Sports clubs and towns must keep several pitches short all season, and the groundsman who used to ride the mower is hard to replace. They need a large-area robotic lawn mower that works on its own by day and night, and that two people can lift into a van. Drains and sprinklers lie under the turf, so no guide wire may be buried. Players, children and dogs cross the pitch. The mower must notice them, stop at once when it is lifted, and keep shoes away from its blades. It lives outdoors and is cleaned with a hose.

Dealers in turf machinery sell it and service it with ordinary tools. Their docks charge without open contacts, and come with a matched receiver that the mower must carry. The maker builds mobile machines in small series, with six people in production and little money for tooling.

| Target | Value |
|---|---|
| Volume | 150 a year |
| Area, working round the clock | 20,000 m² a day |
| Cutting width | at least 800 mm |
| Height of cut, set remotely | 15 to 65 mm |
| Bump ridden over without scalping | 15 mm |
| Slope | 25% |
| Length × width × height | at most 900 × 1,400 × 550 mm |
| Mass | at most 55 kg |
| Blades at rest after a stop or lift | 2 s |
| Guarding | no shoe reaches a blade, from any side |
| Protection of electrical units | IP65 |
| Battery | 25.6 V |
| Dock receiver | 280 × 72 × 18 mm, 29 V, 400 W |
| Material and labour | at most €8,000 |
| Tooling | at most €60,000 in all |

---

**What the pitch asks of the machine**

I design for 48 kg, which weighs 471 N. A 25% slope pulls back with 471 × 0.243 = 114 N. Grass adds about a tenth of the force on the ground, 46 N. The wheels must therefore push with 160 N. I allow three times the static load at each wheel for kerbs and ruts.

**Cutting wide without scalping**

1. *Five small cutters.* Three circles that overlap by 20 mm would each need 280 mm to cover 800 mm. On a rounded rise, the error under a disc grows with the square of its diameter, so circles of 201 mm halve it. Five at a pitch of 181 mm cut 4 × 181 + 201 = 925 mm. They stand in two rows 98 mm apart, which leaves 5 mm between neighbouring circles.

2. *Each head floats.* One rigid deck would be simpler, but a single bump would lift the whole cut. Each head hangs on two parallel arms of 100 mm, so its disc stays level. The upper arm rests on a finger of a common lift shaft and can rise 11°. That is at least 18 mm at either end of the height range. A free-turning skid runs 8.7 mm below the cut, and a spring takes part of the head's weight.

3. *One actuator sets all five.* Even if all of the heads and lift, an estimated 9 kg, hung at the arm ends, it would need 9 × 9.81 × 0.1 = 8.8 Nm. The actuator gives 500 N, and its lever arm is never below 49.8 mm, so it gives 24.9 Nm. Its screw locks itself and holds the height without power. The range is 10 to 75 mm.

4. *Direct drive.* Each disc has its own 50 W motor, 0.16 Nm at 3,000 rpm, so no belt needs a guard. Three blades swing on shoulder screws. Both edges are sharp, so the spindle can reverse as they wear.

**Pushing up the bank**

5. *Two driven wheels behind, two casters in front.* A steered axle would add an actuator and a turning circle. Here a difference in wheel speed steers. The tyres reach 346 mm from the middle and the cut 462 mm, so the drive wheels roll on mown grass. The casters run ahead of the cutters and press some grass down first; whether it rises again before the blades is to be tested.

6. *Gearmotors.* Each wheel needs 160 × 0.15 / 2 = 12 Nm. A 150 W motor with a 40:1 planetary gearbox gives 14 Nm rated and 30 Nm peak, at 75 rpm or 1.18 m/s. To hold the mower on a slope, each spring brake needs 114 × 0.15 / 2 / 40 = 0.21 Nm at the motor shaft; its rating has to be confirmed.

7. *Separate wheel bearings.* Hanging the wheel on the gearbox shaft would save a housing, but put every kerb into the gears. Two 6805 bearings, 36 mm apart, carry it. A wheel load of 157 N puts 157 × 54.5 / 36 = 238 N on the outer one. Three times that, 713 N, stays below its static rating of about 2,600 N. A lip seal and an O-ring keep water out.

8. *Weight over the drive wheels.* The battery stands 109 mm behind the axle. About two thirds of the weight should rest on the drive wheels, to be weighed.

**Keeping the hose out**

9. *One sealed housing across the axle.* It holds both gearmotors, seven motor boards, the main board and the contactor. Separate boxes would each need a lid and a seal. Foam under the lid is squeezed from 3 to 2 mm against stop sleeves. Ten keyed sockets sit in the front wall, so no cable passes the lid, and a membrane vent evens out the pressure when cold water hits. The temperature inside at full load in summer is to be measured.

10. *Covers only shed water.* They are open below, so the heads, turret, camera, ultrasonic sensors and battery are each sealed. The camera's lead leaves its case by an IP65 gland, whose split insert closes round the finished lead. A slit grommet would be simpler, but its bore of 6 mm would stand open round the 4.5 mm lead. Bonded washers seal the two camera screws beside the gland.

**Seeing people, and stopping**

11. *Finding the way.* A satellite receiver replaces the guide wire. Twelve ultrasonic sensors at 30° and a stereo camera slow the mower. The covers are rigid, so it must already creep when its contact edges touch something.

12. *Lift and stop.* A caster stem drops 6 mm when the mower is lifted, and an inductive switch loses its collar. If only the tail is lifted, the casters stay loaded, and a tilt sensor on the main board must notice it. But a 25% slope is allowed. If the mower faces up one with its casters swung forward, the tail, 751 mm behind the point where they touch the ground, could first rise 2 × 751 × 0.243 = 365 mm. A load sensor at each drive wheel must therefore stop the blades too. Its place has to be worked out, since the axle housing is screwed rigidly to the side plate; its threshold is to be tested. The red button has two contacts. One drops the contactor and applies the wheel brakes; the other makes the motor boards short their windings.

13. *Guards.* A hinged comb closes the nose between the casters, deflectors close the sides, and each outer head carries a guard round its rear 200°.

**A day's energy**

14. The battery holds 36 Ah. At an estimated 29 A it mows for 1.24 h, then charges at 14 A for 2.6 h, which makes 7.8 h of mowing a day. That gives 7.8 × 3,600 × 1.18 × 0.925 × 0.9 = 27,600 m², with a tenth lost to overlap. An 800 mm cut would leave only 16% for turns and docking; 925 mm leaves 27%.

**Six people and a small tooling budget**

15. An injection mould for a shell 936 mm wide could use up the tooling budget alone. I form the covers from ASA sheet over simple tools, with walls of 3 mm. This asks for 2 to 5° of draft and routed edges. The frame is cut plate and tube, welded, with no casting patterns.

**Making**

- Frame: laser-cut and folded 5052 plate, with sawn 6063 tube; welded, then powder-coated.
- Arms, levers, towers: laser-cut 5052, the arms also folded, with bores finished in jigs. Cutting discs: laser-cut 5052.
- Nose plate, comb, brackets: laser-cut and folded 304.
- Wheel discs and skids: spun 5052; the skids are hard anodised.
- Hubs, cans, bearing housings: turned or milled 6061, anodised.
- Axles, spindles, pins: turned 303. Lift shaft and caster rods: 304 bar.
- Blades: 420 strip, hardened and ground.
- Turret and wing ribs: printed ASA. Camera bezel and holder: sintered PA12.
- Handles: pressed phenolic. Tyres: pressed EPDM. Posts and caster wheels: turned acetal.
- Bought: gearmotors, cutter motors, actuator, battery, receiver, navigation computer, sensors, contactor, bearings and seals.

**Assembly and service**

1. Weld and coat the frame; fit boards, gearmotors, axle units and sockets.
2. Fit wheels and casters.
3. Thread arms, fingers and towers on their two shafts at the bench, and lower them in as one. The towers have 8 mm holes for M6 screws, so the shafts line them up on the welded frame.
4. Pin the heads to their arms, hook in the springs, connect the actuator.
5. Close the lid; fit computer, receiver and battery.
6. Fit nose, tail cover, wings and apron, then the shell with its turret, then the rear handles.

The shell comes off after eleven screws, rear handles included, with three hex keys. Cable loops let it be lifted far enough to unplug. Blade screws are reached through three holes in each skid.

**Check against the brief**

- Area: 27,600 m² before turns and docking; to be tested.
- Cutting width: met, 925 mm for 800 asked.
- Height of cut: met, 10 to 75 mm for 15 to 65 asked, set through the computer's LTE modem. The lift driver is cooled for single strokes, not for running without pause.
- Bumps: the heads can rise 18 mm at both ends of the range. Whether the skids ride up a steep bump at the lowest cut is to be tested.
- Slope: torque is enough, 12 of 14 Nm. Grip on wet grass is to be tested.
- Size: met, 792 × 1,269 × 465 mm over contact strips and stop button; 801 mm long with the casters swung forward. The limits are 900 × 1,400 × 550 mm.
- Mass: 48 kg is the design figure, 55 kg the limit; the parts have to be summed and weighed. Four bar handles share the lift.
- People and dogs: not shown; how early the sensors find them, by day and by night, is to be tested before it works among players.
- Blade stop: missed when only the tail is lifted, which is noticed too late. Otherwise about 1.1 s estimated; to be tested.
- Guarding: missed at the casters. The gaps beside them stay open, and the nearest blade is only about 140 mm from the comb's end at the lowest cut, so a shoe can reach it. This is the weakest point. A fixed comb behind each caster's swing must join the hinged comb to the deflector; its room ahead of the blades has to be worked out. The comb ends 44 mm above the ground and the deflectors 47.5 mm; whether a child's shoe can pass under them to a blade is to be tested. So is the open rear, where the middle blades lie 372 mm ahead of the tail's edge.
- IP65: to be tested on housing, turret, heads and camera.
- Battery: met, 25.6 V.
- Receiver: its 280 × 72 × 18 mm fit the drained tray under the tail. Whether it takes 400 W there, 12 mm below an aluminium plate, is to be tested on a dock.
- Volume: suits cut plate and formed covers; the labour is to be tested on a first series.
- Cost and tooling: not costed; parts, labour and the moulds for handles and tyres have to be priced before release. Formed covers, cut plate and shared motor boards serve both.

**Open points**

The model that follows still lacks:

- the combs behind the casters and the load sensors at the drive wheels; no mower is released without them.

design.py (build123d, millimetres) builds the pieces and their assembly, and ends with product, the parts list, where each made piece names the folder of its shop programs. Its other words: bodies: what moves as one, the first standing still; joins: how the copies of a body hold; joints: a tree, each at 0 in the pose drawn; stops: copies that meet at the end of a range; loops: pins that close a linkage; couples: gears, screws, belts and cables; rolls: how it runs on the floor; springs: their two ends; cables: drawn only; order: each copy with the way it comes from, and how far; show: about six seconds of the product at work; along: threaded on before the wire is fixed; bends: pressed aside as the other moves; yearly: how many are made in a year; spec: the ratings, loads, sizes and flows of such a product; drives: what moves each axis. Part 1 of 4:

FILE: design.py
"""A robotic mower for sports turf. The front is toward -y, and y = 0 lies under the drive axle."""

import functools
import math

from build123d import *


# ---------------------------------------------------------------- sizes

LENGTH, WIDTH, HEIGHT = 792, 1269, 465
NOSE_Y = -568
TAIL_Y = NOSE_Y + LENGTH
SIDES = (-1, 1)

# Stock gauges of sheet and plate, and the clearance holes of ISO 273
T08, T15, T2, T27, T3, T5, T6, T10 = 0.76, 1.52, 2.28, 2.66, 3.04, 4.76, 6.35, 9.53
CLEAR = {3: 3.4, 4: 4.5, 5: 5.5, 6: 6.6, 8: 9}
CLINCH_HOLE = {4: 5.4, 5: 6.4, 6: 8.7}
RIVET_NUT_D, STANDOFF_D, SUNK_HEAD = 7, 4.2, 6.72  # the last: an M3 head of ISO 10642

# Seals as (free, fitted) thickness: closed-cell foam is squeezed by a third, the rubber washers of glands and switches by a fifth
FOAM, RUBBER = (3, 2), (1.5, 1.2)

# Formed covers. A plan is a list of corners (x, y, radius), anticlockwise; a half plan is mirrored.
WALL = 3
SILL_Z, DECK_Z, ROOF_Z = 156, 252, 391
RAMP_Y, RAMP_R = (-186, -120), 14
SHELL_PLAN = [(450, -398, 98), (450, -194, 72), (251, -194, 25), (251, -76, 75), (138, -22, 55), (138, 186, 60)]
SHELL_FLANGE = [(371, -432, 40), (468, -343, 60), (468, -185, 90), (258, -185, 16), (258, -68, 70), (150, -16, 48), (150, 190, 64)]
SHELL_DRAFT, SHELL_LEAN, SHELL_EDGE, FOOT_R = 4, 11, 34, 3.5
ROOF_FLAT, ROOF_R = 135, 2300
SHELL_SCREWS = [(460, -270, SILL_Z), (143, 100, DECK_Z)]
STRIP_Y, STRIP_W, STRIP_X, STRIP_SCREWS = -417, 26, 378, (-350, 0, 350)
NAME_Z, NAME_W, NAME_H, NAME_T, NAME_SCREWS = 219, 260, 68, 2, (238, 44)

TAIL_Z = 132
TAIL_PLAN = [(270, -174, 20), (270, 148, 20), (165, 206, 24)]  # ahead of the fenders
TAIL_FLANGE = [(357, -183), (357, 196, 14), (238, 196, 20), (208, TAIL_Y, 18)]
TAIL_OPENING = [(249, -230, 10), (249, -80, 50), (124, -30, 60), (124, 168, 44)]
TAIL_DRAFT, TAIL_EDGE = 3, 10
FENDER_X, FENDER_R, FENDER_LIP, FENDER_SHOULDER, FENDER_SPLAY = (263, 357), 182, 163, 34, 2  # a round arch
TAIL_CAP, FENDER_BLEND = (190, 211), 22

APRON_X, APRON_RAMP, APRON_RISE = 401, (322, 401), 24
APRON_SECTION = [(-390, SILL_Z, 0), (-437, SILL_Z, 8), (-447, 147, 14), (-551, 130, 9), (-555, 110, 6), (-566, 107, 5), (NOSE_Y - 1, 84, 0)]
APRON_LOW, RECESS_DEPTH, RECESS_R = 96, 9, (560, 70)
APRON_RIB, APRON_RIB_R = ((340, -533, 133), (412, -533, 156)), 13

RIM_EDGE = (6, 2, 5)  # the contact strip under a wing's rim: how far it stands out and in from the wall, and its height
WING_PLAN = [(300, -574, 0), (474, -574, 80), (588, -452, 150), (WIDTH / 2 - RIM_EDGE[0], -330, 200), (WIDTH / 2 - RIM_EDGE[0], -126, 112), (300, -126, 0)]
WING_RIM_Z, WING_BEAD, WING_DRAFT, WING_EDGE = 57, 3, 5, 54
WING_TOP, WING_PITCH, WING_SLOPE = (478, -200, 173), 3, 21
WING_INNER = [(APRON_X + 1, -600, 0), (APRON_X + 1, -407, 6), (470, -344, 60), (470, -183, 92), (362, -183, 4), (362, -100, 0)]
WING_NOTCH = [(380, -560, 0), (468, -560, 66), (537, -486, 10), (570, -517, 0)]
WING_SCREW, WING_SCREW_Z, WING_POST_Z = (445, -178), 170, 167

# Turret, stop button, camera
TURRET_Y, TURRET_TOP = -98, 438
TURRET_D, TURRET_TOP_D, TURRET_BORE, TURRET_ROOF = 212, 204, 190, 5
TURRET_BASE, BASE_EDGE = ((250, 5), (232, 9)), 3
SONARS, SONAR_Z, SONAR_SEAT, SONAR_D, SONAR_BORE = 12, 421, 99, 18, 18.5
TURRET_SCREWS, TURRET_SCREW_R, TURRET_PORT, TURRET_FLOOR, TURRET_SOCKET = 6, 100.5, 130, 3, (18, 0)
TURRET_GROOVES = {"seal": (88, 97.5), "gasket": (104, 113)}
STOP_HOLE, STOP_TRAVEL = 22.3, 4  # IEC 60947-5-1 panel hole
CAMERA_X, CAMERA_Z = 130, 314
BEZEL, CAMERA_PORT, WINDOW, APERTURE = (143, 78, 6), (110, 46, 5), (100, 36, 2), (92, 27)
BEZEL_SCREWS = (124, 58)

# Handles and corner caps
POST_D, EYE_D, EYE_H, GRIP_D, GRIP_OFFSET = 25, 28, 17, 26, 13
FRONT_POSTS, FRONT_EYE_Z, COLLAR_TOP, COLLAR_D = ((347, -461), (441, -390)), 191, 168, 24
REAR_POSTS, REAR_EYE_Z = ((165, 175), (168, 10)), 310
BOW_X, BOW_Y, BOW_Z, BOW_H = 126, -513, 140, 28
CASTER_X, CASTER_Y, BOSS_Z = 439, -482, 170

# Wheels
WHEEL_R, TYRE_X, TYRE_W, TYRE_BORE, LUG_H, LUGS = 150, 316, 60, 272, 6, 12
WEB_X, WHEEL_PCD, WHEEL_PILOT, CAP_D, CAP_T = 330, 34, 16, 52, 3
DISC_R, DISC_DISH, DISC_HOLE = 138, 12, 8
CASTER_R, CASTER_W, CASTER_TRAIL, CASTER_SIDE, CASTER_ROD, CASTER_BEND = 50, 32, 45, 32, 10, 12
CASTER_TURN = {-1: -132, 1: -60}

# Frame: a front and a rear beam, two side plates, two rails and the sealed drive housing
BEAM, BEAM_X, BEAM_TOP = (30, 40, 3), 470, SILL_Z - T3
BEAM_Y, BEAM_BOTTOM = (STRIP_Y - BEAM[0] / 2, STRIP_Y + BEAM[0] / 2), BEAM_TOP - BEAM[1]
REAR_BEAM, REAR_BEAM_X, REAR_BEAM_AT, BEAM_PLAY = (25, 2), 520, (-198.5, 127.5), 0.2
REAR_BEAM_Y, REAR_BEAM_Z = ([middle + s * REAR_BEAM[0] / 2 for s in SIDES] for middle in REAR_BEAM_AT)
RIB_X, RIB_TIP, RIB_T, RIB_SCREWS, RIB_INSERT = 481, (602, 69), 12, (489, 509), (6, 9.5)
SIDE_X, RAIL_X, RAIL_LOW = 246, 88, 107
BOX_X, BOX_Y, BOX_Z = SIDE_X - T6, (-140, 58), (105, 192)
RIM_TOP, RIM_W, STOP_SLEEVE = BOX_Z[1] + T6, (12, 16), 6
LID_Z = RIM_TOP + FOAM[1]
LID_SCREWS = [(x, y) for x in (-200, -100, 0, 100, 200) for y in (BOX_Y[0] + 9, BOX_Y[1] - 9)] + [(s * (BOX_X - 6), y) for s in SIDES for y in (-75, -5)]
DEFLECTOR_X, DEFLECTOR_Y, DEFLECTOR_LOW = 478, (-385, REAR_BEAM_Y[0] + 4), 47.5
BLOCK_W, BLOCK_Z, BLOCK_BOLTS, BLOCK_BOLT_Z, BLOCK_THREAD, BLOCK_ACCESS = 36, 118, 18, 133, 15, 11.5
BATTERY, BATTERY_Y, CLAMP_W, TIE_RODS, TIE_L = (210, 94, 216), 109, 64, (109, 44), 235
BATTERY_PAD, BATTERY_PLAY = (200, 60, 3), 1.5
BRACKET_X, BRACKET_SCREWS = 128, (150, (82, 127, 172))
TRAY_PLAN, TRAY_DEPTH, TRAY_POST, COIL, COIL_Y, COIL_HOLE = [(224, 122, 14), (224, 190, 20), (196, TAIL_Y - 2, 20)], 32, (176, 180), (280, 72, 18), 172, (112, 176)
TRAY_POST_H, TRAY_SEAT, TRAY_SEAM = 30, (13, 0.5), (10, 1)
TRAY_DRAIN, DRAIN_D = (176, 145), 6
TRAY_Z = TAIL_Z - T6 - TRAY_POST_H - WALL

# The nose: a plate under the apron, and the guard comb that hangs from it on a hinge
COMB_Y, COMB_X, COMB_TEETH, COMB_PITCH, COMB_GAP, COMB_Z = -548, 326, 20, 33, 17, (44, 70)
COMB_SCREWS, COMB_SWING, NOSE_LOW, HINGE, KNUCKLES = (-300, -60, 60, 300), 18, 86, (600, 4, 10, 1), 15
EDGE, EDGE_Z, COMB_EDGE_Y, EDGE_SQUEEZE = (15, 11), 98, -525, 0.2
HUB, HUB_AT, HUB_HOLES, TRUNK_Z = (80, 30, 22), (-108, -459), 92, 128
NOSE_CLIPS, RAIL_CLIPS, CLIP_HOLE, CLIP_H = ((300, -482), (205, -470)), ((-305, 144), (-245, 144)), 5, 7
CABLE_HOLE = 20  # a plug passes it

# Wheel drives
GEAR_D, GEAR_PILOT, GEAR_PCD, GEAR_THREAD, GEAR_RATIO = 70, (52, 5), 62, 12, 40
GEAR_SHAFT, GEAR_SHAFT_L, KEY = 16, 36, (5, 22)  # DIN 6885
GEAR_L, MOTOR_L, BRAKE_L, ENCODER_L, MOTOR_D = 72, 76, 28, 12, 57
HOUSING_L, HOUSING_FLANGE, WHEEL_BEARINGS, FLANGE_RING = 68, (82, 8), (12, 48), (71, 2)
HOUSING_BOSS, HOUSING_SPIGOT, PILOT_PLAY, AXLE_SEAL = 50, (56, 5.5), 0.02, (28, 42, 7)
HOUSING_GROOVE = 39  # DIN 472, for a bore of 37
BEARINGS = {"688": (8, 16, 5), "6000": (10, 26, 8), "6802": (15, 24, 5), "6805": (25, 37, 7), "6900": (10, 22, 6)}
ACETAL_PRESS, BOND_PLAY, SLIDE_PLAY = 0.08, 0.05, 0.02

# Casters: the stem turns in two plain bushes, and drops away from its sensor when the mower is lifted
DROP, LOW_BUSH, STEM_COLLAR, TOP_BUSH, STEM_PIN = 6, (24, 8), (20, 10), (18, 12), 3
SENSOR, SENSOR_Z, SENSOR_GAP = (8, 30), 142, 0.8
SLEEVE_L, SLEEVE_BEARINGS, SLEEVE_PIN_Z = 38, (11, 29), 3.5
SLEEVE_GROOVE = 14.3  # DIN 471, for a shaft of 15

# Cutting heads: five circles of 201 in two rows, each on a parallelogram
CUT_HEIGHT, CUT_RANGE, CUT_LEVEL, FLOAT = 40, (10, 75), 52, 11
HEAD_PITCH, ROW_Y = 181, {"rear": -248, "front": -346}
HEADS = [(k * HEAD_PITCH, "front" if k % 2 else "rear") for k in range(-2, 3)]
PIVOT_Y, ROD_Z, SHAFT_Z, SHAFT_D, SHAFT_X, PIN_D = -356, 196, 236, 12, 392, 8
TOWER_X, TOWER_R, TOWER_BOLTS, TOWER_BOLT_Z, TOWER_HOLE, LEAD_IN = 391, 11, 52, 133, 8, 0.5
ARM_L, ARM_W, ARM_WEB, CARRIER_W = 100, 44, 14, 46.8
BLADE, BLADE_R, BLADE_HOLE, BLADES = (-9, 28, 18), 72, 7.3, 3
CUTTER_D, CUTTER_Z, HUB_PILOT, HUB_PCD, HUB_PIN_Z = 168, 1.2, 45, 56, 15.5
SKID_D, SKID_Z, SKID_PCD, SKID_FLAT, SKID_RISE, SKID_HOLE, SKID_ACCESS = 168, -6, 30, 74, 3.5, 10, 11.5
GUARD_R, GUARD_WRAP, GUARD_LIP, GUARD_PCD, GUARD_SCREWS = 106, 200, 89, 38, (45, 135, 225, 315)
CAN_NOSE, NOSE_THREAD = (25, 47, 17.5), 6.5  # bore, diameter and height of the face that takes a guard
CAN_Z, CAN_D, CAN_FLANGE, CAN_PCD, STATOR = (21, 68), 56, 66, 58, (50, 30, 37, 22)
CAN_SCREWS, CAN_THREAD, CAN_CLEAR, CAN_LID, CAN_GLAND = (60, 120, 240, 300), 9, 4.3, 6, 16.5
LEVER_L, LEVER_LEAN, ACTUATOR_X, ACTUATOR_FOOT = 55, 15, -112, (-156, 235)
SPRING = {"wire": 1.4, "outer": 15, "active_coils": 34, "free_length": 77, "initial_tension": 4}  # free length inside the hooks

# Electrics
BOARD_Y, BOARD_Z, BOARD_T, MOTOR_BOARD, MAIN_BOARD = -77, BOX_Z[0] + 12, 1.6, (44, 92), (120, 92)
MOTOR_BOARD_X, MAIN_BOARD_X = (-202, -155, 62, 156, 203, -108, 109), -23
MOTOR_BOARD_HOLES = [(x, y) for x in (-17, 17) for y in (-42, 42)]
MAIN_BOARD_HOLES = [(x, y) for x in (-55, 0, 55) for y in (-41, 41)]
PORT_Z, PORT_PLAY, POWER_PORT, SIGNAL_PORTS = 165, 0.3, 112, {"sensors": HUB_AT[0], "actuator": -62, "turret": -24, "computer": 14}
PORTS = {12: list(SIGNAL_PORTS.values()), 16: MOTOR_BOARD_X[:len(HEADS)], 22: [POWER_PORT]}  # by thread
PLUGS = {12: (15, 44, 6, 8), 16: (19, 50, 7, 8), 22: (27, 56, 14, 12), 25: (30, 30, 5, 10)}  # by thread: across flats, length, bore, length of thread
VENT, VENT_X, TURRET_VENT = (17, 7), 200, (0, 40)  # M12, across flats and height: one in the housing's rear wall, one in the turret's floor
CONTACTOR_AT, CONTACTOR_HOLES, FUSE_AT, FUSE_HOLES, SWITCH_Z, SWITCH_HOLE = (0, 12), 60, (50, 20), 68, 190, 22.5
MOTOR_PLUGS = {"bus": (-10.5, 24), "motor": (0, -30.5), "hall": (-18, -21)}
BUS_PLUGS = [(x, 26) for x in (-14, -28, 42, 14, 0, -42, 28)]
MAIN_PLUGS = {"sensors": (-37, -33), "actuator": (-16, -33), "turret": (4, -33), "contactor": (20, -33), "computer": (33, -33), "left brake": (54, -26), "right brake": (-54, -26),
              "minus": (-52, 6), "drives": (52, 6), "feed": (52, -10)}
LEAD_LOOP = ((0, 62, 42), (23, 106, 34))  # the slack of a front head's lead: outboard of its spindle, behind it, and above its lid
STUD_H, SONAR_PLUG_R, TURRET_PLUGS = 10, 54, {"trunk": (0, -36), "stop": (34, 8)}
CONTACTOR, FUSE, GNSS, LTE, ANTENNA_X = (44, 40, 52), (52, 28, 26), (60, 20), (50, 24, 8), (-60, 5)
COMPUTER, COMPUTER_Y, COMPUTER_HOLES = (140, 100, 48), -66, (156, 70)


# ---------------------------------------------------------------- drawing aids

def tan(degrees):
    return math.tan(math.radians(degrees))


def polar(r, degrees):
    return r * math.cos(math.radians(degrees)), r * math.sin(math.radians(degrees))


def evenly(count, first=0):
    return [first + 360 * k / count for k in range(count)]


def mirrored(half):
    """A whole plan from its half at +x."""
    return [*half, *[(-x, *rest) for x, *rest in half[::-1]]]


def outline(corners, inset=0.0, plane=Plane.XY):
    """A face through anticlockwise corners (u, v) or (u, v, radius), drawn in by inset."""
    spots = [Vector(*c[:2]) for c in corners]
    turns = []
    for corner, a, b, c in zip(corners, spots[-1:] + spots, spots, spots[1:] + spots[:1]):
        u, v = (b - a).normalized(), (c - b).normalized()
        n, m = Vector(-u.Y, u.X), Vector(-v.Y, v.X)
        turn = math.atan2(u.cross(v).Z, u.dot(v))
        r = math.copysign(corner[2], turn) if len(corner) > 2 else 0
        if r:
            centre = b - u * r * math.tan(turn / 2) + n * r
            turns.append([centre - way * (r - inset) for way in (n, (n + m).normalized(), m)])
        else:
            turns.append([b + (n + m) * inset / (1 + n.dot(m))])
    edges = []
    for here, ahead in zip(turns, turns[1:] + turns[:1]):
        if len(here) == 3:
            edges.append(Edge.make_three_point_arc(*here))
        if (ahead[0] - here[-1]).length > 1e-6:
            edges.append(Edge.make_line(here[-1], ahead[0]))
    return plane * Face(Wire(edges))


def level(z):
    return Plane.XY.offset(z)


def section(corners, inset=0.0):
    """Half a section (radius, z) of a round piece."""
    return outline(corners, inset, Plane.XZ)


def drafted(corners, z0, z1, draft, inset=0.0):
    """A block on a plan that is given at z0 and leans in by draft."""
    return Solid.make_loft([outline(corners, inset + (z - z0) * tan(draft), level(z)).outer_wire() for z in (z0 - 30, z1)], ruled=True)


def pad(x, y, z, d, inset, edge=4, flare=12):
    """A round, flat-topped boss of a formed cover."""
    return Pos(x, y, z) * Solid.revolve(section([(-inset, -30), (d / 2 + flare, -30), (d / 2, 0, edge), (-inset, 0)], inset), 360, Axis.Z)


def dimple(x, y, z, d, inset):
    """A round seat that is sunk into a formed cover."""
    r = d / 2 + inset * tan(22.5)
    return Pos(x, y, z - inset) * Solid.make_cone(r, r + 15, 15)


def creases(part, where):
    """The sharp edges of a part whose middles pass the test where."""
    beside = {}
    for face in part.faces():
        for edge in face.edges():
            beside.setdefault(edge, []).append(face)
    return [e for e, f in beside.items() if len(f) == 2 and where(e @ 0.5) and f[0].normal_at(e @ 0.5).get_angle(f[1].normal_at(e @ 0.5)) > 8]


# ---------------------------------------------------------------- covers, vacuum formed over raised tools
# A ..._form(inset) is the cover's outside as a solid; drawn in by the wall, it is the forming tool.

FRONT = Plane((0, SHELL_PLAN[0][1], SILL_Z + WALL), x_dir=(1, 0, 0), z_dir=(0, -1, tan(SHELL_LEAN)))


def on_front(x, z):
    """A plane on the shell's front face, with its z pointing out."""
    return Plane(FRONT.from_local_coords((x, (z - SILL_Z - WALL) / math.cos(math.radians(SHELL_LEAN)))), x_dir=FRONT.x_dir, z_dir=FRONT.z_dir)


def stepped(inset, x, y0, y1):
    """The seat of the shell: low on the sills, up a ramp, high on the tail."""
    corners = [(y0, 100), (y1, 100), (y1, DECK_Z), (RAMP_Y[1], DECK_Z, RAMP_R), (RAMP_Y[0], SILL_Z, RAMP_R), (y0, SILL_Z)]
    return Solid.extrude(outline(corners, inset, Plane.YZ.offset(-x)), (2 * x, 0, 0))


@functools.cache
def shell_form(inset=0):
    def ring(z):
        rise = z - SILL_Z - WALL
        x, y, r = SHELL_PLAN[0]
        plan = [(x, y + rise * (tan(SHELL_LEAN) - tan(SHELL_DRAFT)), r), *SHELL_PLAN[1:]]
        return outline(mirrored(plan), inset + rise * tan(SHELL_DRAFT), level(z))

    fall = 12
    knee = ROOF_FLAT + ROOF_R * tan(fall / 2)
    roof = [(-inset, 100), (640, 100), (640, ROOF_Z - (640 - knee) * tan(fall)), (knee, ROOF_Z, ROOF_R), (-inset, ROOF_Z)]
    with BuildPart() as form:
        loft([ring(SILL_Z - 10), ring(ROOF_Z + 5)], ruled=True)
        add(Pos(0, TURRET_Y) * Rot(0, 0, -90) * Solid.revolve(section(roof, inset), 360, Axis.Z), mode=Mode.INTERSECT)
        fillet(creases(form.part, lambda p: p.Z > DECK_Z), SHELL_EDGE - inset)
        add(stepped(inset - WALL, 490, -455, 215))
        fillet(creases(form.part, lambda p: abs(p.X) < 470 and -430 < p.Y < 200), FOOT_R + inset)
    return form.part


def make_shell():
    with BuildPart() as shell:
        add(shell_form())
        extrude(outline(mirrored(SHELL_FLANGE), plane=level(SILL_Z - 1)), 250, mode=Mode.INTERSECT)
        add(shell_form(WALL), mode=Mode.SUBTRACT)
        with BuildSketch(on_front(CAMERA_X, CAMERA_Z)):
            RectangleRounded(*CAMERA_PORT)
            with GridLocations(*BEZEL_SCREWS, 2, 2):
                Circle(CLEAR[3] / 2)
        with BuildSketch(on_front(0, NAME_Z)):
            with GridLocations(*NAME_SCREWS, 2, 2):
                Circle(CLEAR[3] / 2)
        extrude(amount=2 * WALL, both=True, mode=Mode.SUBTRACT)
        with BuildSketch(level(ROOF_Z)):
            with Locations((0, TURRET_Y)):
                Circle(TURRET_PORT / 2)
                with PolarLocations(TURRET_SCREW_R, TURRET_SCREWS, 15):
                    Circle(CLEAR[4] / 2)
        with BuildSketch(level(SILL_Z)):
            with Locations([(x, STRIP_Y) for x in STRIP_SCREWS]):
                Circle(CLEAR[5] / 2)
        extrude(amount=2 * WALL, both=True, mode=Mode.SUBTRACT)
        with Locations([(s * x, y, z) for s in SIDES for x, y, z in SHELL_SCREWS]):
            Cylinder(CLEAR[4] / 2, 4 * WALL, mode=Mode.SUBTRACT)
    return shell.part


def arch(profile, inset):
    """A section (x, radius) carried over the wheel at +x and down two splayed legs."""
    axle = Axis((0, 0, WHEEL_R), (1, 0, 0))
    foot = outline(profile, inset, level(WHEEL_R)).rotate(axle, FENDER_SPLAY)
    leg = Solid.extrude(foot, (0, 50 * tan(FENDER_SPLAY), -50))
    return Solid.revolve(foot, 180 - 2 * FENDER_SPLAY, axle).fuse(leg, leg.mirror(Plane.XZ))


@functools.cache
def tail_form(inset=0):
    x0, x1 = FENDER_X
    profile = [(x0 - 5, -inset), (x1 + 15, -inset), (x1 + 15, FENDER_LIP), (x1 - 7, FENDER_LIP, 2), (x1 - 22, FENDER_R, FENDER_SHOULDER), (x0 + 4, FENDER_R, 26)]
    with BuildPart() as box:
        add(drafted(mirrored(TAIL_PLAN), TAIL_Z + WALL, DECK_Z - inset, TAIL_DRAFT, inset))
        fillet(box.faces().sort_by(Axis.Z)[-1].edges(), TAIL_EDGE - inset)
        add(stepped(inset, 400, -260, 260), mode=Mode.INTERSECT)
    with BuildPart() as fender:
        add(arch([(200, -inset), (x0 + 40, -inset), (x0 + 40, FENDER_R), (200, FENDER_R)], inset))
        add(stepped(inset, 400, -260, 260), mode=Mode.INTERSECT)
        fillet(creases(fender.part, lambda p: 220 < p.X < 280 and p.Z > SILL_Z), TAIL_EDGE - inset)
        add(arch(profile, inset))
    with BuildPart() as form:
        add([box.part, fender.part, fender.part.mirror(Plane.YZ)])
        with Locations((0, 0, WHEEL_R - 20)):
            Box(2 * (x1 + 15 - inset), 20, 50)
        with Locations((0, 60, TAIL_Z + WALL - inset)):
            Box(2 * x1 + 60, 190, 40, align=(Align.CENTER, Align.MIN, Align.MAX))
        fillet(creases(form.part, lambda p: 150 < p.Y < 240 and abs(p.X) < x1 + 10 and abs(p.Z - TAIL_Z - WALL + inset) < 0.1), 2 + inset)
        blend = [(FENDER_LIP - 20, TAIL_Z - 8), (FENDER_LIP + 28, TAIL_Z - 8), (FENDER_LIP + 28, TAIL_Z + WALL), (FENDER_LIP + 4, TAIL_Z + WALL, FENDER_BLEND), (FENDER_LIP - 14, WHEEL_R + 30)]
        for x in (x1 - 16, -x1 - 10):
            extrude(outline(blend, inset, Plane.YZ.offset(x)), 26)
    return form.part


def on_tail(z):
    """A plane on the middle of the tail's rear wall, with its z pointing out."""
    return Plane((0, TAIL_PLAN[-1][1] - (z - TAIL_Z - WALL) * tan(TAIL_DRAFT), z), x_dir=(-1, 0, 0), z_dir=(0, 1, tan(TAIL_DRAFT)))


TAIL_HOLES = [*((spot, DECK_Z, 6) for spot in REAR_POSTS), (SHELL_SCREWS[1][:2], DECK_Z, 4), (TAIL_CAP, TAIL_Z + WALL, 5)]


def make_tail_cover():
    with BuildPart() as cover:
        add(tail_form())
        extrude(outline(mirrored(TAIL_FLANGE), plane=level(TAIL_Z)), 220, mode=Mode.INTERSECT)
        add(tail_form(WALL), mode=Mode.SUBTRACT)
        extrude(outline(mirrored(TAIL_OPENING), plane=level(TAIL_Z)), 150, mode=Mode.SUBTRACT)
        for (x, y), z, d in TAIL_HOLES:
            with Locations([(s * x, y, z) for s in SIDES]):
                Cylinder(CLEAR[d] / 2, 4 * WALL, mode=Mode.SUBTRACT)
        with Locations(on_tail(SWITCH_Z)):
            Cylinder(SWITCH_HOLE / 2, 4 * WALL, mode=Mode.SUBTRACT)
    return cover.part


@functools.cache
def apron_form(inset=0):
    x0, x1 = APRON_RAMP

    def rib(x):
        t = min(max((abs(x) - x0) / (x1 - x0), 0), 1)
        share, slope = t * t * (3 - 2 * t), 6 * t * (1 - t) * APRON_RISE / (x1 - x0)
        sink = inset * (math.hypot(1, slope) - 1)
        lifts = (0, 0, 7 * share, *[APRON_RISE * share - sink] * 4)
        top = [(y, z + lift, r) for (y, z, r), lift in zip(APRON_SECTION, lifts)]
        return outline([(NOSE_Y - 3, 60), (APRON_SECTION[0][0], 60), *top[:-1]], inset, Plane.YZ.offset(x))

    with BuildPart() as form:
        loft([rib(x0 + (x1 - x0) * k / 6) for k in range(7)])
        extrude(rib(x1), 12)
        mirror(about=Plane.YZ)
        extrude(rib(-x0), 2 * x0)
        (ya, za, _), (yb, zb, _) = APRON_SECTION[2:4]
        z = za + (zb - za) * (BOW_Y + 8 - ya) / (yb - ya)
        with Locations(Pos(0, BOW_Y + 8, z) * Rot(math.degrees(math.atan2(za - zb, ya - yb)), 0, 0) * Pos(0, 0, sum(RECESS_R) - RECESS_DEPTH)):
            Torus(RECESS_R[0], RECESS_R[1] + inset, rotation=(90, 0, 0), mode=Mode.SUBTRACT)
        add([pad(s * BOW_X, BOW_Y, BOW_Z, 28, inset, flare=26) for s in SIDES])
        for s in SIDES:
            start, end = (Vector(s * x, y, z) for x, y, z in APRON_RIB)
            add(Plane(start, z_dir=end - start) * Solid.revolve(section([(0, inset - APRON_RIB_R), (APRON_RIB_R - inset, inset - APRON_RIB_R, APRON_RIB_R - inset - 1),
                                                                         (APRON_RIB_R - inset, (end - start).length), (0, (end - start).length)]), 360, Axis.Z))
    return form.part


APRON_HOLES = [*(((x, STRIP_Y), CLEAR[5]) for x in STRIP_SCREWS), *(((s * x, y), d) for s in SIDES for (x, y), d in (((BOW_X, BOW_Y), CLEAR[6]), (FRONT_POSTS[0], COLLAR_D + 1)))]


def make_apron():
    with BuildPart() as apron:
        add(apron_form())
        add(apron_form(WALL), mode=Mode.SUBTRACT)
        with Locations((0, STRIP_Y + 15, APRON_LOW)):
            Box(2 * APRON_X, 200, 100, align=(Align.CENTER, Align.MAX, Align.MIN), mode=Mode.INTERSECT)
        extrude(apron_hem(), 20, dir=(0, -1, 0), mode=Mode.SUBTRACT)
        for spot, d in APRON_HOLES:
            with Locations((*spot, SILL_Z)):
                Cylinder(d / 2, 60, mode=Mode.SUBTRACT)
    return apron.part


def apron_hem():
    """What is routed from the front lip, so that its edge rises over the casters."""
    x0, x1 = APRON_RAMP
    edge = [(x1 + 20, 70), (x1 + 20, APRON_LOW + APRON_RISE), (x1 - 12, APRON_LOW + APRON_RISE, 50), (x0 + 12, APRON_LOW - 0.5, 50)]
    return outline(mirrored(edge), plane=Plane.XZ.offset(-NOSE_Y - 12))


@functools.cache
def wing_form(inset=0):
    x, y, z = WING_TOP
    slope = [(250, -200), (700, -200), (700, -(700 - x) * tan(WING_SLOPE)), (x, 0, 110), (250, 0)]
    with BuildPart() as form:
        add(drafted(WING_PLAN, WING_RIM_Z + WALL, z + 20, WING_DRAFT, inset))
        extrude(Pos(0, y, z) * Rot(WING_PITCH, 0, 0) * outline(slope, inset, Plane.XZ), 450, both=True, mode=Mode.INTERSECT)
        fillet(creases(form.part, lambda p: p.X > 330 and p.Z > 90), WING_EDGE - inset)
        with Locations((280, -350, WING_RIM_Z + WALL - inset)):
            Box(380, 500, 40, align=(Align.MIN, Align.CENTER, Align.MAX))
        split(bisect_by=Plane.YZ.offset(345))
        fillet(creases(form.part, lambda p: 350 < p.X < 645 and -585 < p.Y < -115 and p.Z < 70), 2 + inset)
        add([pad(CASTER_X, CASTER_Y, BOSS_Z, 62, inset, 7), pad(*FRONT_POSTS[1], WING_POST_Z, 28, inset)])
        add(dimple(*WING_SCREW, WING_SCREW_Z, 14, inset), mode=Mode.SUBTRACT)
    return form.part


WING_HOLES = [((CASTER_X, CASTER_Y), BOSS_Z, 5), (FRONT_POSTS[1], WING_POST_Z, 6), (WING_SCREW, WING_SCREW_Z, 5)]


def wing_cuts():
    """The two routed openings: round the shell, and the gate of the caster."""
    return [*WING_INNER, (280, -100), (280, -600)], [*WING_NOTCH, (570, -600), (380, -600)][::-1]


@functools.cache
def make_left_wing():
    with BuildPart() as wing:
        add(wing_form())
        extrude(outline(WING_PLAN, -WING_BEAD, level(WING_RIM_Z)), 130, mode=Mode.INTERSECT)
        add(wing_form(WALL), mode=Mode.SUBTRACT)
        for cut in wing_cuts():
            extrude(outline(cut, plane=level(WING_RIM_Z - 1)), 130, dir=(0, 0, 1), mode=Mode.SUBTRACT)
        for spot, z, d in WING_HOLES:
            with Locations((*spot, z)):
                Cylinder(CLEAR[d] / 2, 30, mode=Mode.SUBTRACT)
    return wing.part


def make_right_wing():
    with BuildPart() as wing:
        mirror(make_left_wing(), Plane.YZ)
    return wing.part


@functools.cache
def make_left_wing_rib():
    """Bonded into the wing and screwed down on the rear beam, it carries the overhang"""
    (y0, y1), (z0, z1), (d, deep), top = REAR_BEAM_Y, REAR_BEAM_Z, RIB_INSERT, WING_TOP[2] - 8
    web = [(RIB_X, z0), (REAR_BEAM_X + 30, z0 - 10, 60), (RIB_TIP[0] - 16, RIB_TIP[1], 10), RIB_TIP, (RIB_TIP[0], top), (RIB_X, top)]
    with BuildPart() as rib:
        extrude(outline(web, plane=Plane.XZ.offset(-y1 - 1)), -RIB_T)
        extrude(outline([(RIB_X, y0), (REAR_BEAM_X + 16, y0), (REAR_BEAM_X + 16, y1 + 2), (RIB_X, y1 + 2)], plane=level(z1)), top - z1)
        add(wing_form(WALL), mode=Mode.INTERSECT)
        with Locations([(x, REAR_BEAM_AT[0], z1) for x in RIB_SCREWS]):
            Cylinder(d / 2, 2 * (deep + 3), mode=Mode.SUBTRACT)
    return rib.part


def make_right_wing_rib():
    with BuildPart() as rib:
        mirror(make_left_wing_rib(), Plane.YZ)
    return rib.part


# ---------------------------------------------------------------- turret, camera, handles

TURRET_Z, TURRET_FOOT = ROOF_Z + TURRET_BASE[1][1], TURRET_BORE / 2 - 3
SONAR_BOARD_Z, SONAR_BOARD_R, SONAR_BOSS_R = 413, (14, 60), 33  # the board hangs parts down, so that its plugs are reached from below
PILOT, TURRET_CLEAR = {2.9: 2.3, 3.5: 2.8}, 4


def turret_base_profile():
    """A dish that closes the turret from below. One foam ring lies in its rebate, the other in the groove underneath."""
    (d0, h0), (d1, h1) = TURRET_BASE
    (s0, s1), (g0, g1), deep = TURRET_GROOVES["seal"], TURRET_GROOVES["gasket"], FOAM[1]
    return [(0, 0), (g0, 0), (g0, deep), (g1, deep), (g1, 0), (d0 / 2, 0), (d0 / 2, h0, BASE_EDGE), (d1 / 2, h0), (d1 / 2, h1, BASE_EDGE),
            (s1, h1), (s1, h1 - deep), (s0, h1 - deep), (s0, TURRET_FLOOR), (0, TURRET_FLOOR)]


def make_turret_base():
    with BuildPart() as base:
        revolve(section(turret_base_profile()), Axis.Z)
        with PolarLocations(TURRET_SCREW_R, TURRET_SCREWS, 15):
            Hole(TURRET_CLEAR / 2)
        with Locations(TURRET_SOCKET, TURRET_VENT):
            Hole((12 + PORT_PLAY) / 2)
    return base.part


def foam_ring(inner, outer):
    with BuildPart() as ring:
        with BuildSketch():
            Circle(outer - 0.5)
            Circle(inner + 0.5, mode=Mode.SUBTRACT)
        extrude(amount=FOAM[0])
    return ring.part


def make_turret_seal():
    return foam_ring(TURRET_FOOT - 0.5, TURRET_GROOVES["seal"][1])


def make_turret_gasket():
    return foam_ring(*TURRET_GROOVES["gasket"])


def make_turret():
    h, z = TURRET_TOP - TURRET_Z, SONAR_Z - TURRET_Z
    with BuildPart() as turret:
        revolve(section([(TURRET_BORE / 2, 5), (TURRET_FOOT, 2), (TURRET_FOOT, 0), (TURRET_D / 2, 0), (TURRET_TOP_D / 2, h - 6), (TURRET_TOP_D / 2 - 5, h), (STOP_HOLE / 2, h), (STOP_HOLE / 2, h - TURRET_ROOF),
                         (TURRET_BORE / 2 - 3, h - TURRET_ROOF), (TURRET_BORE / 2, h - TURRET_ROOF - 3)]), Axis.Z)
        with BuildPart(mode=Mode.PRIVATE) as pocket:  # its floor slopes at 45 degrees
            loft([outline(mirrored([(12 + g, z - 11.5 - 2 * g), (13 + 4 * g, h + 1)]), plane=Plane.YZ.offset(SONAR_SEAT + 2 * g)) for g in (0, 4)])
            with Locations(Plane.YZ.offset(SONAR_SEAT) * Pos(0, z)):
                Cylinder(SONAR_BORE / 2, 18)
        with PolarLocations(0, SONARS):
            add(pocket.part, mode=Mode.SUBTRACT)
        with Locations((0, 0, SONAR_BOARD_Z + BOARD_T - TURRET_Z)), PolarLocations(SONAR_BOSS_R, 3, 90):
            Cylinder(4, TURRET_TOP - SONAR_BOARD_Z - TURRET_ROOF, align=(Align.CENTER, Align.CENTER, Align.MIN))
            Cylinder(PILOT[2.9] / 2, 24, mode=Mode.SUBTRACT)
        with PolarLocations(TURRET_SCREW_R, TURRET_SCREWS, 15):
            Cylinder(PILOT[3.5] / 2, 30, mode=Mode.SUBTRACT)
    return turret.part


HOLDER_DEPTH, HOLDER_PROUD, HOLDER_WALL, HOLDER_BOSS, CAMERA, CAMERA_SCREWS = 32, 4, 3, 8, (90, 25, 25), 45


def make_camera_bezel():
    w, h, t = BEZEL
    with BuildPart() as bezel:
        with BuildSketch():
            RectangleRounded(w, h, 16)
        extrude(amount=t)
        fillet(bezel.edges().group_by(Axis.Z)[-1], 3)
        with BuildSketch(level(t - 1)):
            with Locations((0, 4)):
                RectangleRounded(CAMERA_PORT[0] + 9, CAMERA_PORT[1] + 1, 9)
            split(bisect_by=Plane.XZ.offset(-CAMERA_PORT[1] / 2 + 8), keep=Keep.BOTTOM)
        extrude(amount=11)
        with BuildSketch():
            RectangleRounded(*CAMERA_PORT)
        extrude(amount=t + 12, mode=Mode.SUBTRACT)
        with GridLocations(*BEZEL_SCREWS, 2, 2):
            Cylinder(4 / 2, 2 * (t - 1.2), mode=Mode.SUBTRACT)
    return bezel.part


def make_camera_holder():
    w, h, r = CAMERA_PORT
    with BuildPart() as holder:
        with BuildSketch(level(-HOLDER_DEPTH)):
            RectangleRounded(w - 0.8, h - 0.8, r)
        extrude(amount=HOLDER_DEPTH + HOLDER_PROUD)
        with BuildSketch(level(-WALL)):
            RectangleRounded(BEZEL_SCREWS[0] + 10, BEZEL_SCREWS[1] + 10, 6)
            with GridLocations(*BEZEL_SCREWS, 2, 2):
                Circle(CLEAR[3] / 2, mode=Mode.SUBTRACT)
        extrude(amount=-HOLDER_WALL)
        with BuildSketch(level(HOLDER_WALL - HOLDER_DEPTH)):
            RectangleRounded(*APERTURE, 1)
        extrude(amount=HOLDER_DEPTH + 5, mode=Mode.SUBTRACT)
        with BuildSketch(level(-WINDOW[2])):
            RectangleRounded(WINDOW[0] + 1, WINDOW[1] + 1, 2)
        extrude(amount=10, mode=Mode.SUBTRACT)
        with BuildSketch(level(-HOLDER_DEPTH)):
            Circle(16)
        extrude(amount=-HOLDER_BOSS)
        Hole(25 / 2)  # for the gland
        with BuildSketch(level(-HOLDER_DEPTH)):
            with GridLocations(CAMERA_SCREWS, 0, 2, 1):
                Circle(CLEAR[3] / 2)
        extrude(amount=4, mode=Mode.SUBTRACT)
    return holder.part


def make_camera_window():
    with BuildPart() as window:
        with BuildSketch():
            RectangleRounded(*WINDOW[:2], 2)
        extrude(amount=WINDOW[2])
    return window.part


def make_nameplate():
    with BuildPart() as plate:
        with BuildSketch():
            RectangleRounded(NAME_W, NAME_H, 8)
            with GridLocations(*NAME_SCREWS, 2, 2):
                Circle(CLEAR[3] / 2, mode=Mode.SUBTRACT)
        extrude(amount=NAME_T)
    return plate.part


def make_foot_strip():
    y0, y1 = STRIP_Y - STRIP_W / 2, STRIP_Y + STRIP_W / 2
    with BuildPart() as strip:
        extrude(outline(mirrored([(STRIP_X - 7, y0, 36), (STRIP_X + 22, y1, 2)])), T2)
        with Locations([(x, STRIP_Y) for x in STRIP_SCREWS]):
            Hole(CLEAR[5] / 2)
    return strip.part


EYE_SEAT, SCREW_SEAT_D, GRIP_Z = 11, 11, 7.5


def bar_handle(span):
    """A grip that lies to -y of its two eyes."""
    r = EYE_D / 2
    with BuildPart() as handle:
        with Locations((0, -GRIP_OFFSET, GRIP_Z)):
            add(Solid.revolve(section([(0, -span / 2 - 3), (GRIP_D / 2, -span / 2 - 3, 12), (GRIP_D / 2, span / 2 + 3, 12), (0, span / 2 + 3)]), 360, Axis.Z), rotation=(0, 90, 0))
        with GridLocations(span, 0, 2, 1):
            add(Solid.revolve(section([(0, 0), (r - 2, 0), (r + 1.5, GRIP_Z, 11), (r - 2, 2 * GRIP_Z, 4), (r - 6, EYE_H), (0, EYE_H)]), 360, Axis.Z))
            Cone(POST_D / 2 + 0.6, POST_D / 2, 10, align=(Align.CENTER, Align.CENTER, Align.MAX), mode=Mode.SUBTRACT)
            Cone(CLEAR[6] / 2, CLEAR[6] / 2 + 0.2, EYE_SEAT, align=(Align.CENTER, Align.CENTER, Align.MIN), mode=Mode.SUBTRACT)
        with Locations((0, 0, EYE_SEAT)), GridLocations(span, 0, 2, 1):
            Cone(SCREW_SEAT_D / 2, SCREW_SEAT_D / 2 + 0.2, 10, align=(Align.CENTER, Align.CENTER, Align.MIN), mode=Mode.SUBTRACT)
        with BuildSketch(level(GRIP_Z - GRIP_D / 2 - 1)):
            with Locations((0, -GRIP_OFFSET - 1)):
                SlotOverall(span - 8, 8)
        extrude(amount=GRIP_D - 8, taper=2, mode=Mode.SUBTRACT)  # cored from below
    return handle.part


def make_front_handle():
    return bar_handle(math.dist(*FRONT_POSTS))


def make_rear_handle():
    return bar_handle(math.dist(*REAR_POSTS))


POSTS = {"inner": FRONT_EYE_Z - COLLAR_TOP, "outer": FRONT_EYE_Z - WING_POST_Z, "rear": REAR_EYE_Z - DECK_Z}
POST_FOOT = 29


def post_profile(kind):
    """The inner post is plain, the outer one tapers, and the rear one stands on a pad."""
    r, foot, length = POST_D / 2, POST_FOOT / 2, POSTS[kind]
    side = {"inner": [(r - 1, 0), (r, 0.6), (r, length - 7, 20)], "outer": [(foot - 0.5, 0)], "rear": [(foot, 0), (foot, 2.5, 1.5), (r, 2.5), (r, length - 7, 20)]}[kind]
    return [(CLEAR[6] / 2, 0), *side, (r - 2, length), (CLEAR[6] / 2, length)]


def post(kind):
    with BuildPart() as part:
        revolve(section(post_profile(kind)), Axis.Z)
    return part.part


def make_inner_post():
    return post("inner")


def make_outer_post():
    return post("outer")


def make_rear_post():
    return post("rear")


BOW_SEAT = 11


def make_bow_handle():
    with BuildPart() as bow:
        with BuildLine(Plane.XZ) as path:
            ThreePointArc((-BOW_X, BOW_H - 15), (0, BOW_H - 7), (BOW_X, BOW_H - 15))
        with BuildSketch(Plane(path.line @ 0, x_dir=(0, 1, 0), z_dir=path.line % 0)):
            Ellipse(11, 7)
        sweep(path=path.line)
        with GridLocations(2 * BOW_X, 0, 2, 1):
            add(Solid.revolve(section([(0, 0), (12, 0), (12, BOW_H - 7, 6), (0, BOW_H - 7)]), 360, Axis.Z))
        with Locations((0, 0, BOW_H)), GridLocations(2 * BOW_X, 0, 2, 1):
            CounterBoreHole(CLEAR[6] / 2, SCREW_SEAT_D / 2, BOW_H - BOW_SEAT)
    return bow.part


CORNER_CAP_H, TAIL_CAP_H, TAIL_CAP_SEAT, TAIL_CAP_BORE = 11, 7, 4, 10.4


def corner_cap_profile():
    return [(CLEAR[5] / 2, 0), (19, 0), (19, 2.5, 1.5), (15, 2.5), (14, CORNER_CAP_H, 3), (CLEAR[5] / 2, CORNER_CAP_H)]


def make_corner_cap():
    with BuildPart() as cap:
        revolve(section(corner_cap_profile()), Axis.Z)
    return cap.part


def tail_cap_profile():
    return [(CLEAR[5] / 2, 0), (12.5, 0), (12.5, 3, 2), (9, 4), (9, TAIL_CAP_H, 1.5), (TAIL_CAP_BORE / 2, TAIL_CAP_H), (TAIL_CAP_BORE / 2, TAIL_CAP_SEAT), (CLEAR[5] / 2, TAIL_CAP_SEAT)]


def make_tail_cap():
    with BuildPart() as cap:
        revolve(section(tail_cap_profile()), Axis.Z)
    return cap.part


# ---------------------------------------------------------------- wheels (z points outward along the axle)

LIGHTENING = (6, 80, 62)  # count, pitch radius, diameter
BAND_W = TYRE_W - 4


def tread_block(corners, angle):
    """A lug, drawn as (along the tread, across it), standing on the tyre at angle."""
    base = Plane.YZ.offset(WHEEL_R - LUG_H - 3).rotated((0, 0, angle))
    base = Plane(polar(WHEEL_R - LUG_H - 3, angle), x_dir=base.x_dir, z_dir=base.z_dir)
    return Solid.extrude(outline(corners, plane=base), base.z_dir * (LUG_H + 4))


SHOULDER_LUG = [(-12, 12, 9), (12, 9, 5), (12, TYRE_W / 2 + 2), (-12, TYRE_W / 2 + 2)]  # straight flanks, so that it leaves the mould
CENTRE_LUG = [(-7, 0, 2), (-3, -7, 2), (3, -7, 2), (7, 0, 2), (3, 7, 2), (-3, 7, 2)]


def make_tyre():
    pitch = 360 / LUGS
    with BuildPart() as tyre:
        Cylinder(WHEEL_R - LUG_H, TYRE_W)
        lugs = [tread_block(SHOULDER_LUG, 0), tread_block(SHOULDER_LUG, pitch / 2).mirror(Plane.XY), *(tread_block(CENTRE_LUG, a * pitch) for a in (0.25, 0.75))]
        with PolarLocations(0, LUGS):
            add(lugs)
        Cylinder(WHEEL_R, TYRE_W, mode=Mode.INTERSECT)
        Hole(TYRE_BORE / 2)
    return tyre.part


def make_wheel_band():
    with BuildPart() as band:
        Cylinder(TYRE_BORE / 2, BAND_W)
        Hole(TYRE_BORE / 2 - T2)
    return band.part


def make_wheel_web():
    count, r, d = LIGHTENING
    with BuildPart() as web:
        with BuildSketch():
            Circle(TYRE_BORE / 2 - T2 - 0.1)
            Circle(WHEEL_PILOT / 2 + 0.15, mode=Mode.SUBTRACT)
            with PolarLocations(WHEEL_PCD / 2, 4):
                Circle(CLEAR[5] / 2, mode=Mode.SUBTRACT)
            with PolarLocations(r, count):
                Circle(d / 2, mode=Mode.SUBTRACT)
        extrude(amount=T5)
    return web.part


def disc_face():
    """The hollow face of the wheel disc: a seat for the cap, then a shallow cone."""
    return [(0, T15), (CAP_D / 2 + 0.8, T15), (CAP_D / 2 + 3.8, T15 + CAP_T), (DISC_R, T15 + DISC_DISH)]


def make_wheel_disc():
    face = [(DISC_HOLE / 2, T15), *disc_face()[1:]]
    drops = [(0, T15), (T15 * tan(22.5), T15), (T15 * tan(22.5), T15), (0, T15)]
    with BuildPart() as disc:
        revolve(section([*((r + dr, z - dz) for (r, z), (dr, dz) in zip(face, drops)), *face[::-1]]), Axis.Z)
        with PolarLocations(WHEEL_PCD / 2, 4):
            Hole(CLEAR[5] / 2)
    return disc.part


def make_wheel_cap():
    with BuildPart() as cap:
        with BuildSketch():
            Circle(CAP_D / 2)
            with PolarLocations(WHEEL_PCD / 2, 4):
                Circle(CLEAR[5] / 2, mode=Mode.SUBTRACT)
        extrude(amount=T3)
    return cap.part


# ---------------------------------------------------------------- frame, welded as one

def tube(outer, inner, length):
    with BuildPart() as part:
        Cylinder(outer / 2, length, align=(Align.CENTER, Align.CENTER, Align.MIN))
        if inner:
            Hole(inner / 2)
    return part.part


def turned(profile):
    with BuildPart() as part:
        revolve(section(profile), Axis.Z)
    return part.part


def folded(points, t, plane, radius=None):
    """The section of bent sheet: its face runs through points, and the metal lies to the left of them."""
    spots = [Vector(*p) for p in points]
    ways = [(b - a).normalized() for a, b in zip(spots, spots[1:])]
    normals = [Vector(-u.Y, u.X) for u in ways]
    face, back, r = [(*points[0],)], [(*(spots[0] + normals[0] * t),)[:2]], radius or t
    for spot, u, v, n, m in zip(spots[1:], ways, ways[1:], normals, normals[1:]):
        leftward = u.cross(v).Z > 0
        face.append((spot.X, spot.Y, r + t * leftward))
        back.append((*(*(spot + (n + m) * t / (1 + n.dot(m))),)[:2], r + t * (not leftward)))
    return outline([*face, points[-1], (*(spots[-1] + normals[-1] * t),)[:2], *back[::-1]], plane=plane)


def make_front_beam():
    w, h, wall = BEAM
    with BuildPart() as beam:
        with BuildSketch(Plane.YZ):
            with Locations((STRIP_Y, BEAM_TOP - h / 2)):
                Rectangle(w, h)
                Rectangle(w - 2 * wall, h - 2 * wall, mode=Mode.SUBTRACT)
        extrude(amount=BEAM_X, both=True)
        with Locations([(x, STRIP_Y, BEAM_TOP) for x in STRIP_SCREWS], [(x, STRIP_Y, BEAM_BOTTOM) for x in COMB_SCREWS]):
            Cylinder(RIVET_NUT_D / 2, 3 * wall, mode=Mode.SUBTRACT)
        with BuildSketch(Plane.XZ):
            with Locations([(s * CASTER_X, BLOCK_BOLT_Z) for s in SIDES]), GridLocations(BLOCK_BOLTS, 0, 2, 1):
                Circle(CLEAR[6] / 2)
            with Locations((HUB_AT[0], TRUNK_Z)):
                Circle(CABLE_HOLE / 2)
        extrude(amount=-NOSE_Y, mode=Mode.SUBTRACT)
        with BuildSketch(Plane.XZ):
            with Locations([(s * CASTER_X, BLOCK_BOLT_Z) for s in SIDES]), GridLocations(BLOCK_BOLTS, 0, 2, 1):
                Circle(BLOCK_ACCESS / 2)
        extrude(amount=-STRIP_Y, mode=Mode.SUBTRACT)
    return beam.part

def make_rear_beam():
    """It runs through the rails and side plates, and carries the deflectors and the wings."""
    side, wall = REAR_BEAM
    with BuildPart() as beam:
        with BuildSketch(Plane.YZ):
            with Locations(REAR_BEAM_AT):
                Rectangle(side, side)
                Rectangle(side - 2 * wall, side - 2 * wall, mode=Mode.SUBTRACT)
        extrude(amount=REAR_BEAM_X, both=True)
        with Locations([(s * x, *REAR_BEAM_AT) for s in SIDES for x in RIB_SCREWS]):
            Hole(CLEAR[5] / 2)
    return beam.part


BUSH_D, ROD_BORE = SHAFT_D + 2, SHAFT_D + 0.1
TOWER_SPOTS = [(PIVOT_Y + s * TOWER_BOLTS / 2, TOWER_BOLT_Z) for s in SIDES]
ON_BEAM = [(BEAM_Y[1], BEAM_TOP), (BEAM_Y[1], BEAM_BOTTOM)]
REACH = [*ON_BEAM, (REAR_BEAM_Y[0] - 12, RAIL_LOW, 60)]


def rail_holes():
    """For the nuts of a tower, and for the rear beam."""
    with BuildSketch(mode=Mode.PRIVATE) as holes:
        with Locations(TOWER_SPOTS):
            Circle(CLINCH_HOLE[6] / 2)
        with Locations(REAR_BEAM_AT):
            Rectangle(REAR_BEAM[0] + BEAM_PLAY, REAR_BEAM[0] + BEAM_PLAY)
    return holes.sketch


def make_side_plate():
    """Drawn flat, as (y, z) of the robot."""
    (y0, y1), low, shelf = BOX_Y, BOX_Z[0] - 6, TAIL_Z - T6
    edge = [*REACH, (y0 - 24, RAIL_LOW, 10), (y0 - 6, low, 6), (y1 + 8, low, 10), (112, shelf - 10, 4), (112, shelf), (y1 + 6, shelf, 1), (y1 + 6, RIM_TOP, 2), (y0 - 6, RIM_TOP, 2), (y0 - 32, BEAM_TOP, 10)]
    with BuildPart() as plate:
        extrude(outline(edge), T6)
        extrude(rail_holes(), T6, mode=Mode.SUBTRACT)
        with BuildSketch():
            with Locations((0, WHEEL_R)):
                Circle(HOUSING_SPIGOT[0] / 2 + 0.3)
                with PolarLocations(GEAR_PCD / 2 - 3, 4, 45):
                    SlotCenterToCenter(6, CLEAR[5])
        extrude(amount=T6, mode=Mode.SUBTRACT)
    return plate.part


def make_rail():
    y, z = ACTUATOR_FOOT
    edge = [*REACH, (BOX_Y[0] - 24, RAIL_LOW, 10), (BOX_Y[0], BEAM_BOTTOM), (BOX_Y[0], BOX_Z[1]), (y + 11, BOX_Z[1] + 12, 8), (y + 11, z + 12, 10), (y - 12, z + 12, 10), (y - 36, BEAM_TOP, 14)]
    with BuildPart() as rail:
        extrude(outline(edge), T5)
        extrude(rail_holes(), T5, mode=Mode.SUBTRACT)
        with Locations((y, z)):
            Hole(CLEAR[8] / 2)
        with Locations(*RAIL_CLIPS):
            Hole(CLIP_HOLE / 2)
    return rail.part


def make_tower_foot():
    """Takes the tower outboard of an outer head."""
    end = TOWER_SPOTS[1][0] + 14
    with BuildPart() as foot:
        extrude(outline([*ON_BEAM, (end, BEAM_BOTTOM, 12), (end, BEAM_TOP, 12)]), T5)
        with Locations(TOWER_SPOTS):
            Hole(CLINCH_HOLE[6] / 2)
    return foot.part


def lead_in_bore(d, thickness):
    """A bore through a plate from z = 0 up, with a lead-in at both ends."""
    r = d / 2
    return Solid.revolve(section([(0, 0), (r + LEAD_IN, 0), (r, LEAD_IN), (r, thickness - LEAD_IN), (r + LEAD_IN, thickness), (0, thickness)]), 360, Axis.Z)


def make_tower(drilled=True):
    """Six carry the lift shaft and the pivot rod. Their wide bolt holes let the two shafts line them up on the welded frame."""
    foot, low = TOWER_BOLTS / 2 + 10, TOWER_BOLT_Z - 12
    half = [(foot, low, 8), (foot, TOWER_BOLT_Z + 14, 8), (TOWER_R + 6, ROD_Z - 22, 20), (TOWER_R, SHAFT_Z + TOWER_R, TOWER_R - 1)]
    with BuildPart() as tower:
        extrude(Pos(PIVOT_Y, 0) * outline(mirrored(half)), T5)
        with Locations(TOWER_SPOTS):
            Hole(TOWER_HOLE / 2)
        if drilled:
            with Locations((PIVOT_Y, SHAFT_Z)):
                add(lead_in_bore(BUSH_D, T5), mode=Mode.SUBTRACT)
            with Locations((PIVOT_Y, ROD_Z)):
                add(lead_in_bore(ROD_BORE, T5), mode=Mode.SUBTRACT)
    return tower.part


STANDOFFS = [*((x + u, BOARD_Y + v) for x in MOTOR_BOARD_X for u, v in MOTOR_BOARD_HOLES), *((MAIN_BOARD_X + u, BOARD_Y + v) for u, v in MAIN_BOARD_HOLES),
             *((CONTACTOR_AT[0] + s * CONTACTOR_HOLES / 2, CONTACTOR_AT[1]) for s in SIDES)]
LID_STUDS = [*((s * COMPUTER_HOLES[0] / 2, COMPUTER_Y + t * COMPUTER_HOLES[1] / 2) for s in SIDES for t in SIDES), *((FUSE_AT[0] + s * FUSE_HOLES / 2, FUSE_AT[1]) for s in SIDES)]


def make_housing_trough():
    (y0, y1), (z0, z1) = BOX_Y, BOX_Z
    with BuildPart() as trough:
        extrude(folded([(y0, z1), (y0, z0), (y1, z0), (y1, z1)], T3, Plane.YZ, 4), BOX_X, both=True)
        with BuildSketch(level(z0)):
            with Locations(STANDOFFS):
                Circle(STANDOFF_D / 2)
        extrude(amount=T3, mode=Mode.SUBTRACT)
        with BuildSketch(Plane.XZ.offset(-y0)):
            for d, places in PORTS.items():
                with Locations([(x, PORT_Z) for x in places]):
                    Circle((d + PORT_PLAY) / 2)
        extrude(amount=-T3, mode=Mode.SUBTRACT)
        with BuildSketch(Plane.XZ.offset(-y1)):
            with Locations((VENT_X, PORT_Z)):
                Circle((12 + PORT_PLAY) / 2)
        extrude(amount=T3, mode=Mode.SUBTRACT)
    return trough.part


def lid_outline(hole, window):
    with BuildSketch(mode=Mode.PRIVATE) as sketch:
        with Locations((0, sum(BOX_Y) / 2)):
            w, d = 2 * BOX_X, BOX_Y[1] - BOX_Y[0]
            Rectangle(w + 2 * T6 * (hole > 4), d)
            if window:
                RectangleRounded(w - 2 * RIM_W[0], d - 2 * RIM_W[1], 3, mode=Mode.SUBTRACT)
        with Locations(LID_SCREWS):
            Circle(hole / 2, mode=Mode.SUBTRACT)
    return sketch.sketch


def make_housing_rim():
    with BuildPart() as rim:
        extrude(lid_outline(4, True), T6)
    return rim.part


def make_lid_gasket():
    with BuildPart() as gasket:
        extrude(lid_outline(STOP_SLEEVE, True), FOAM[0])
    return gasket.part


def make_housing_lid():
    with BuildPart() as lid:
        extrude(lid_outline(CLEAR[4], False), T3)
        with Locations(LID_STUDS):
            Hole(4 / 2)
    return lid.part


TIE_HOLES = [(s * TIE_RODS[0], BATTERY_Y + t * TIE_RODS[1] / 2) for s in SIDES for t in SIDES]
BRACKET_HOLES = [(s * BRACKET_SCREWS[0], y) for s in SIDES for y in BRACKET_SCREWS[1]]


def both(x, y, *rest):
    """A place on the right and on the left."""
    return [(s * x, y, *rest) for s in SIDES]


TAIL_THREADS = [*TIE_HOLES, *BRACKET_HOLES, *both(*TAIL_CAP), *both(*TRAY_POST)]


def make_tail_plate():
    with BuildPart() as plate:
        extrude(outline(mirrored([(SIDE_X + 6, BOX_Y[1] + 8), (SIDE_X + 6, 112, 6), (228, 150, 20), (228, 196, 20), (204, TAIL_Y - 2, 16)])), T6)
        extrude(outline(mirrored([(BOX_X - 6, BOX_Y[1]), (BOX_X - 6, BOX_Y[1] + 9)])), T6)
        with Locations(TAIL_THREADS):
            Hole(5 / 2)
        with Locations(COIL_HOLE):
            Hole(CABLE_HOLE / 2)
        with BuildSketch():
            with Locations((0, BATTERY_Y)), GridLocations(90, 0, 2, 1):
                RectangleRounded(70, 56, 10)
        extrude(amount=T6, mode=Mode.SUBTRACT)
    return plate.part


SILL_NUTS = {FRONT_POSTS[1]: 6, WING_SCREW: 5, SHELL_SCREWS[0][:2]: 4}


@functools.cache
def make_left_sill():
    """Carries the shell's side and the wing; its flange is the blade deflector."""
    x, (y0, y1), back = DEFLECTOR_X - T3 - 4, DEFLECTOR_Y, SHELL_FLANGE[2][1]
    with BuildPart() as sill:
        plan = [(APRON_X + 2, BEAM_Y[0] + 4), (x - 5, BEAM_Y[0] + 4), (x, BEAM_Y[1], 20), (x, y1), (x + 4, y1 + 8, 3), (x + 4, back + 17, 12), (400, back + 17, 10), (380, back - 1, 10),
                (SIDE_X - T6 / 2, back - 1), (SIDE_X - T6 / 2, back - 17), (400, back - 17, 20), (438, -250, 30), (438, -345, 30), (APRON_X + 2, -385, 10)]
        extrude(outline(plan, plane=level(BEAM_TOP)), T3)
        extrude(folded([(DEFLECTOR_X, DEFLECTOR_LOW), (DEFLECTOR_X, SILL_Z), (x - 10, SILL_Z)], T3, Plane.XZ.offset(-y1 + 4), 4), y1 - y0 - 4)
        for spot, d in SILL_NUTS.items():
            with Locations((*spot, SILL_Z)):
                Cylinder(CLINCH_HOLE[d] / 2, 3 * T3, mode=Mode.SUBTRACT)
    return sill.part


def make_right_sill():
    with BuildPart() as sill:
        mirror(make_left_sill(), Plane.YZ)
    return sill.part


UNDER_NOSE = BEAM_BOTTOM - T2
LEG_Z = UNDER_NOSE - EDGE[0] + EDGE_SQUEEZE
HUB_SCREWS = [(HUB_AT[0] + s * HUB_HOLES / 2, HUB_AT[1]) for s in SIDES]
NOSE_CLIP_SPOTS = [spot for place in NOSE_CLIPS for spot in both(*place)]
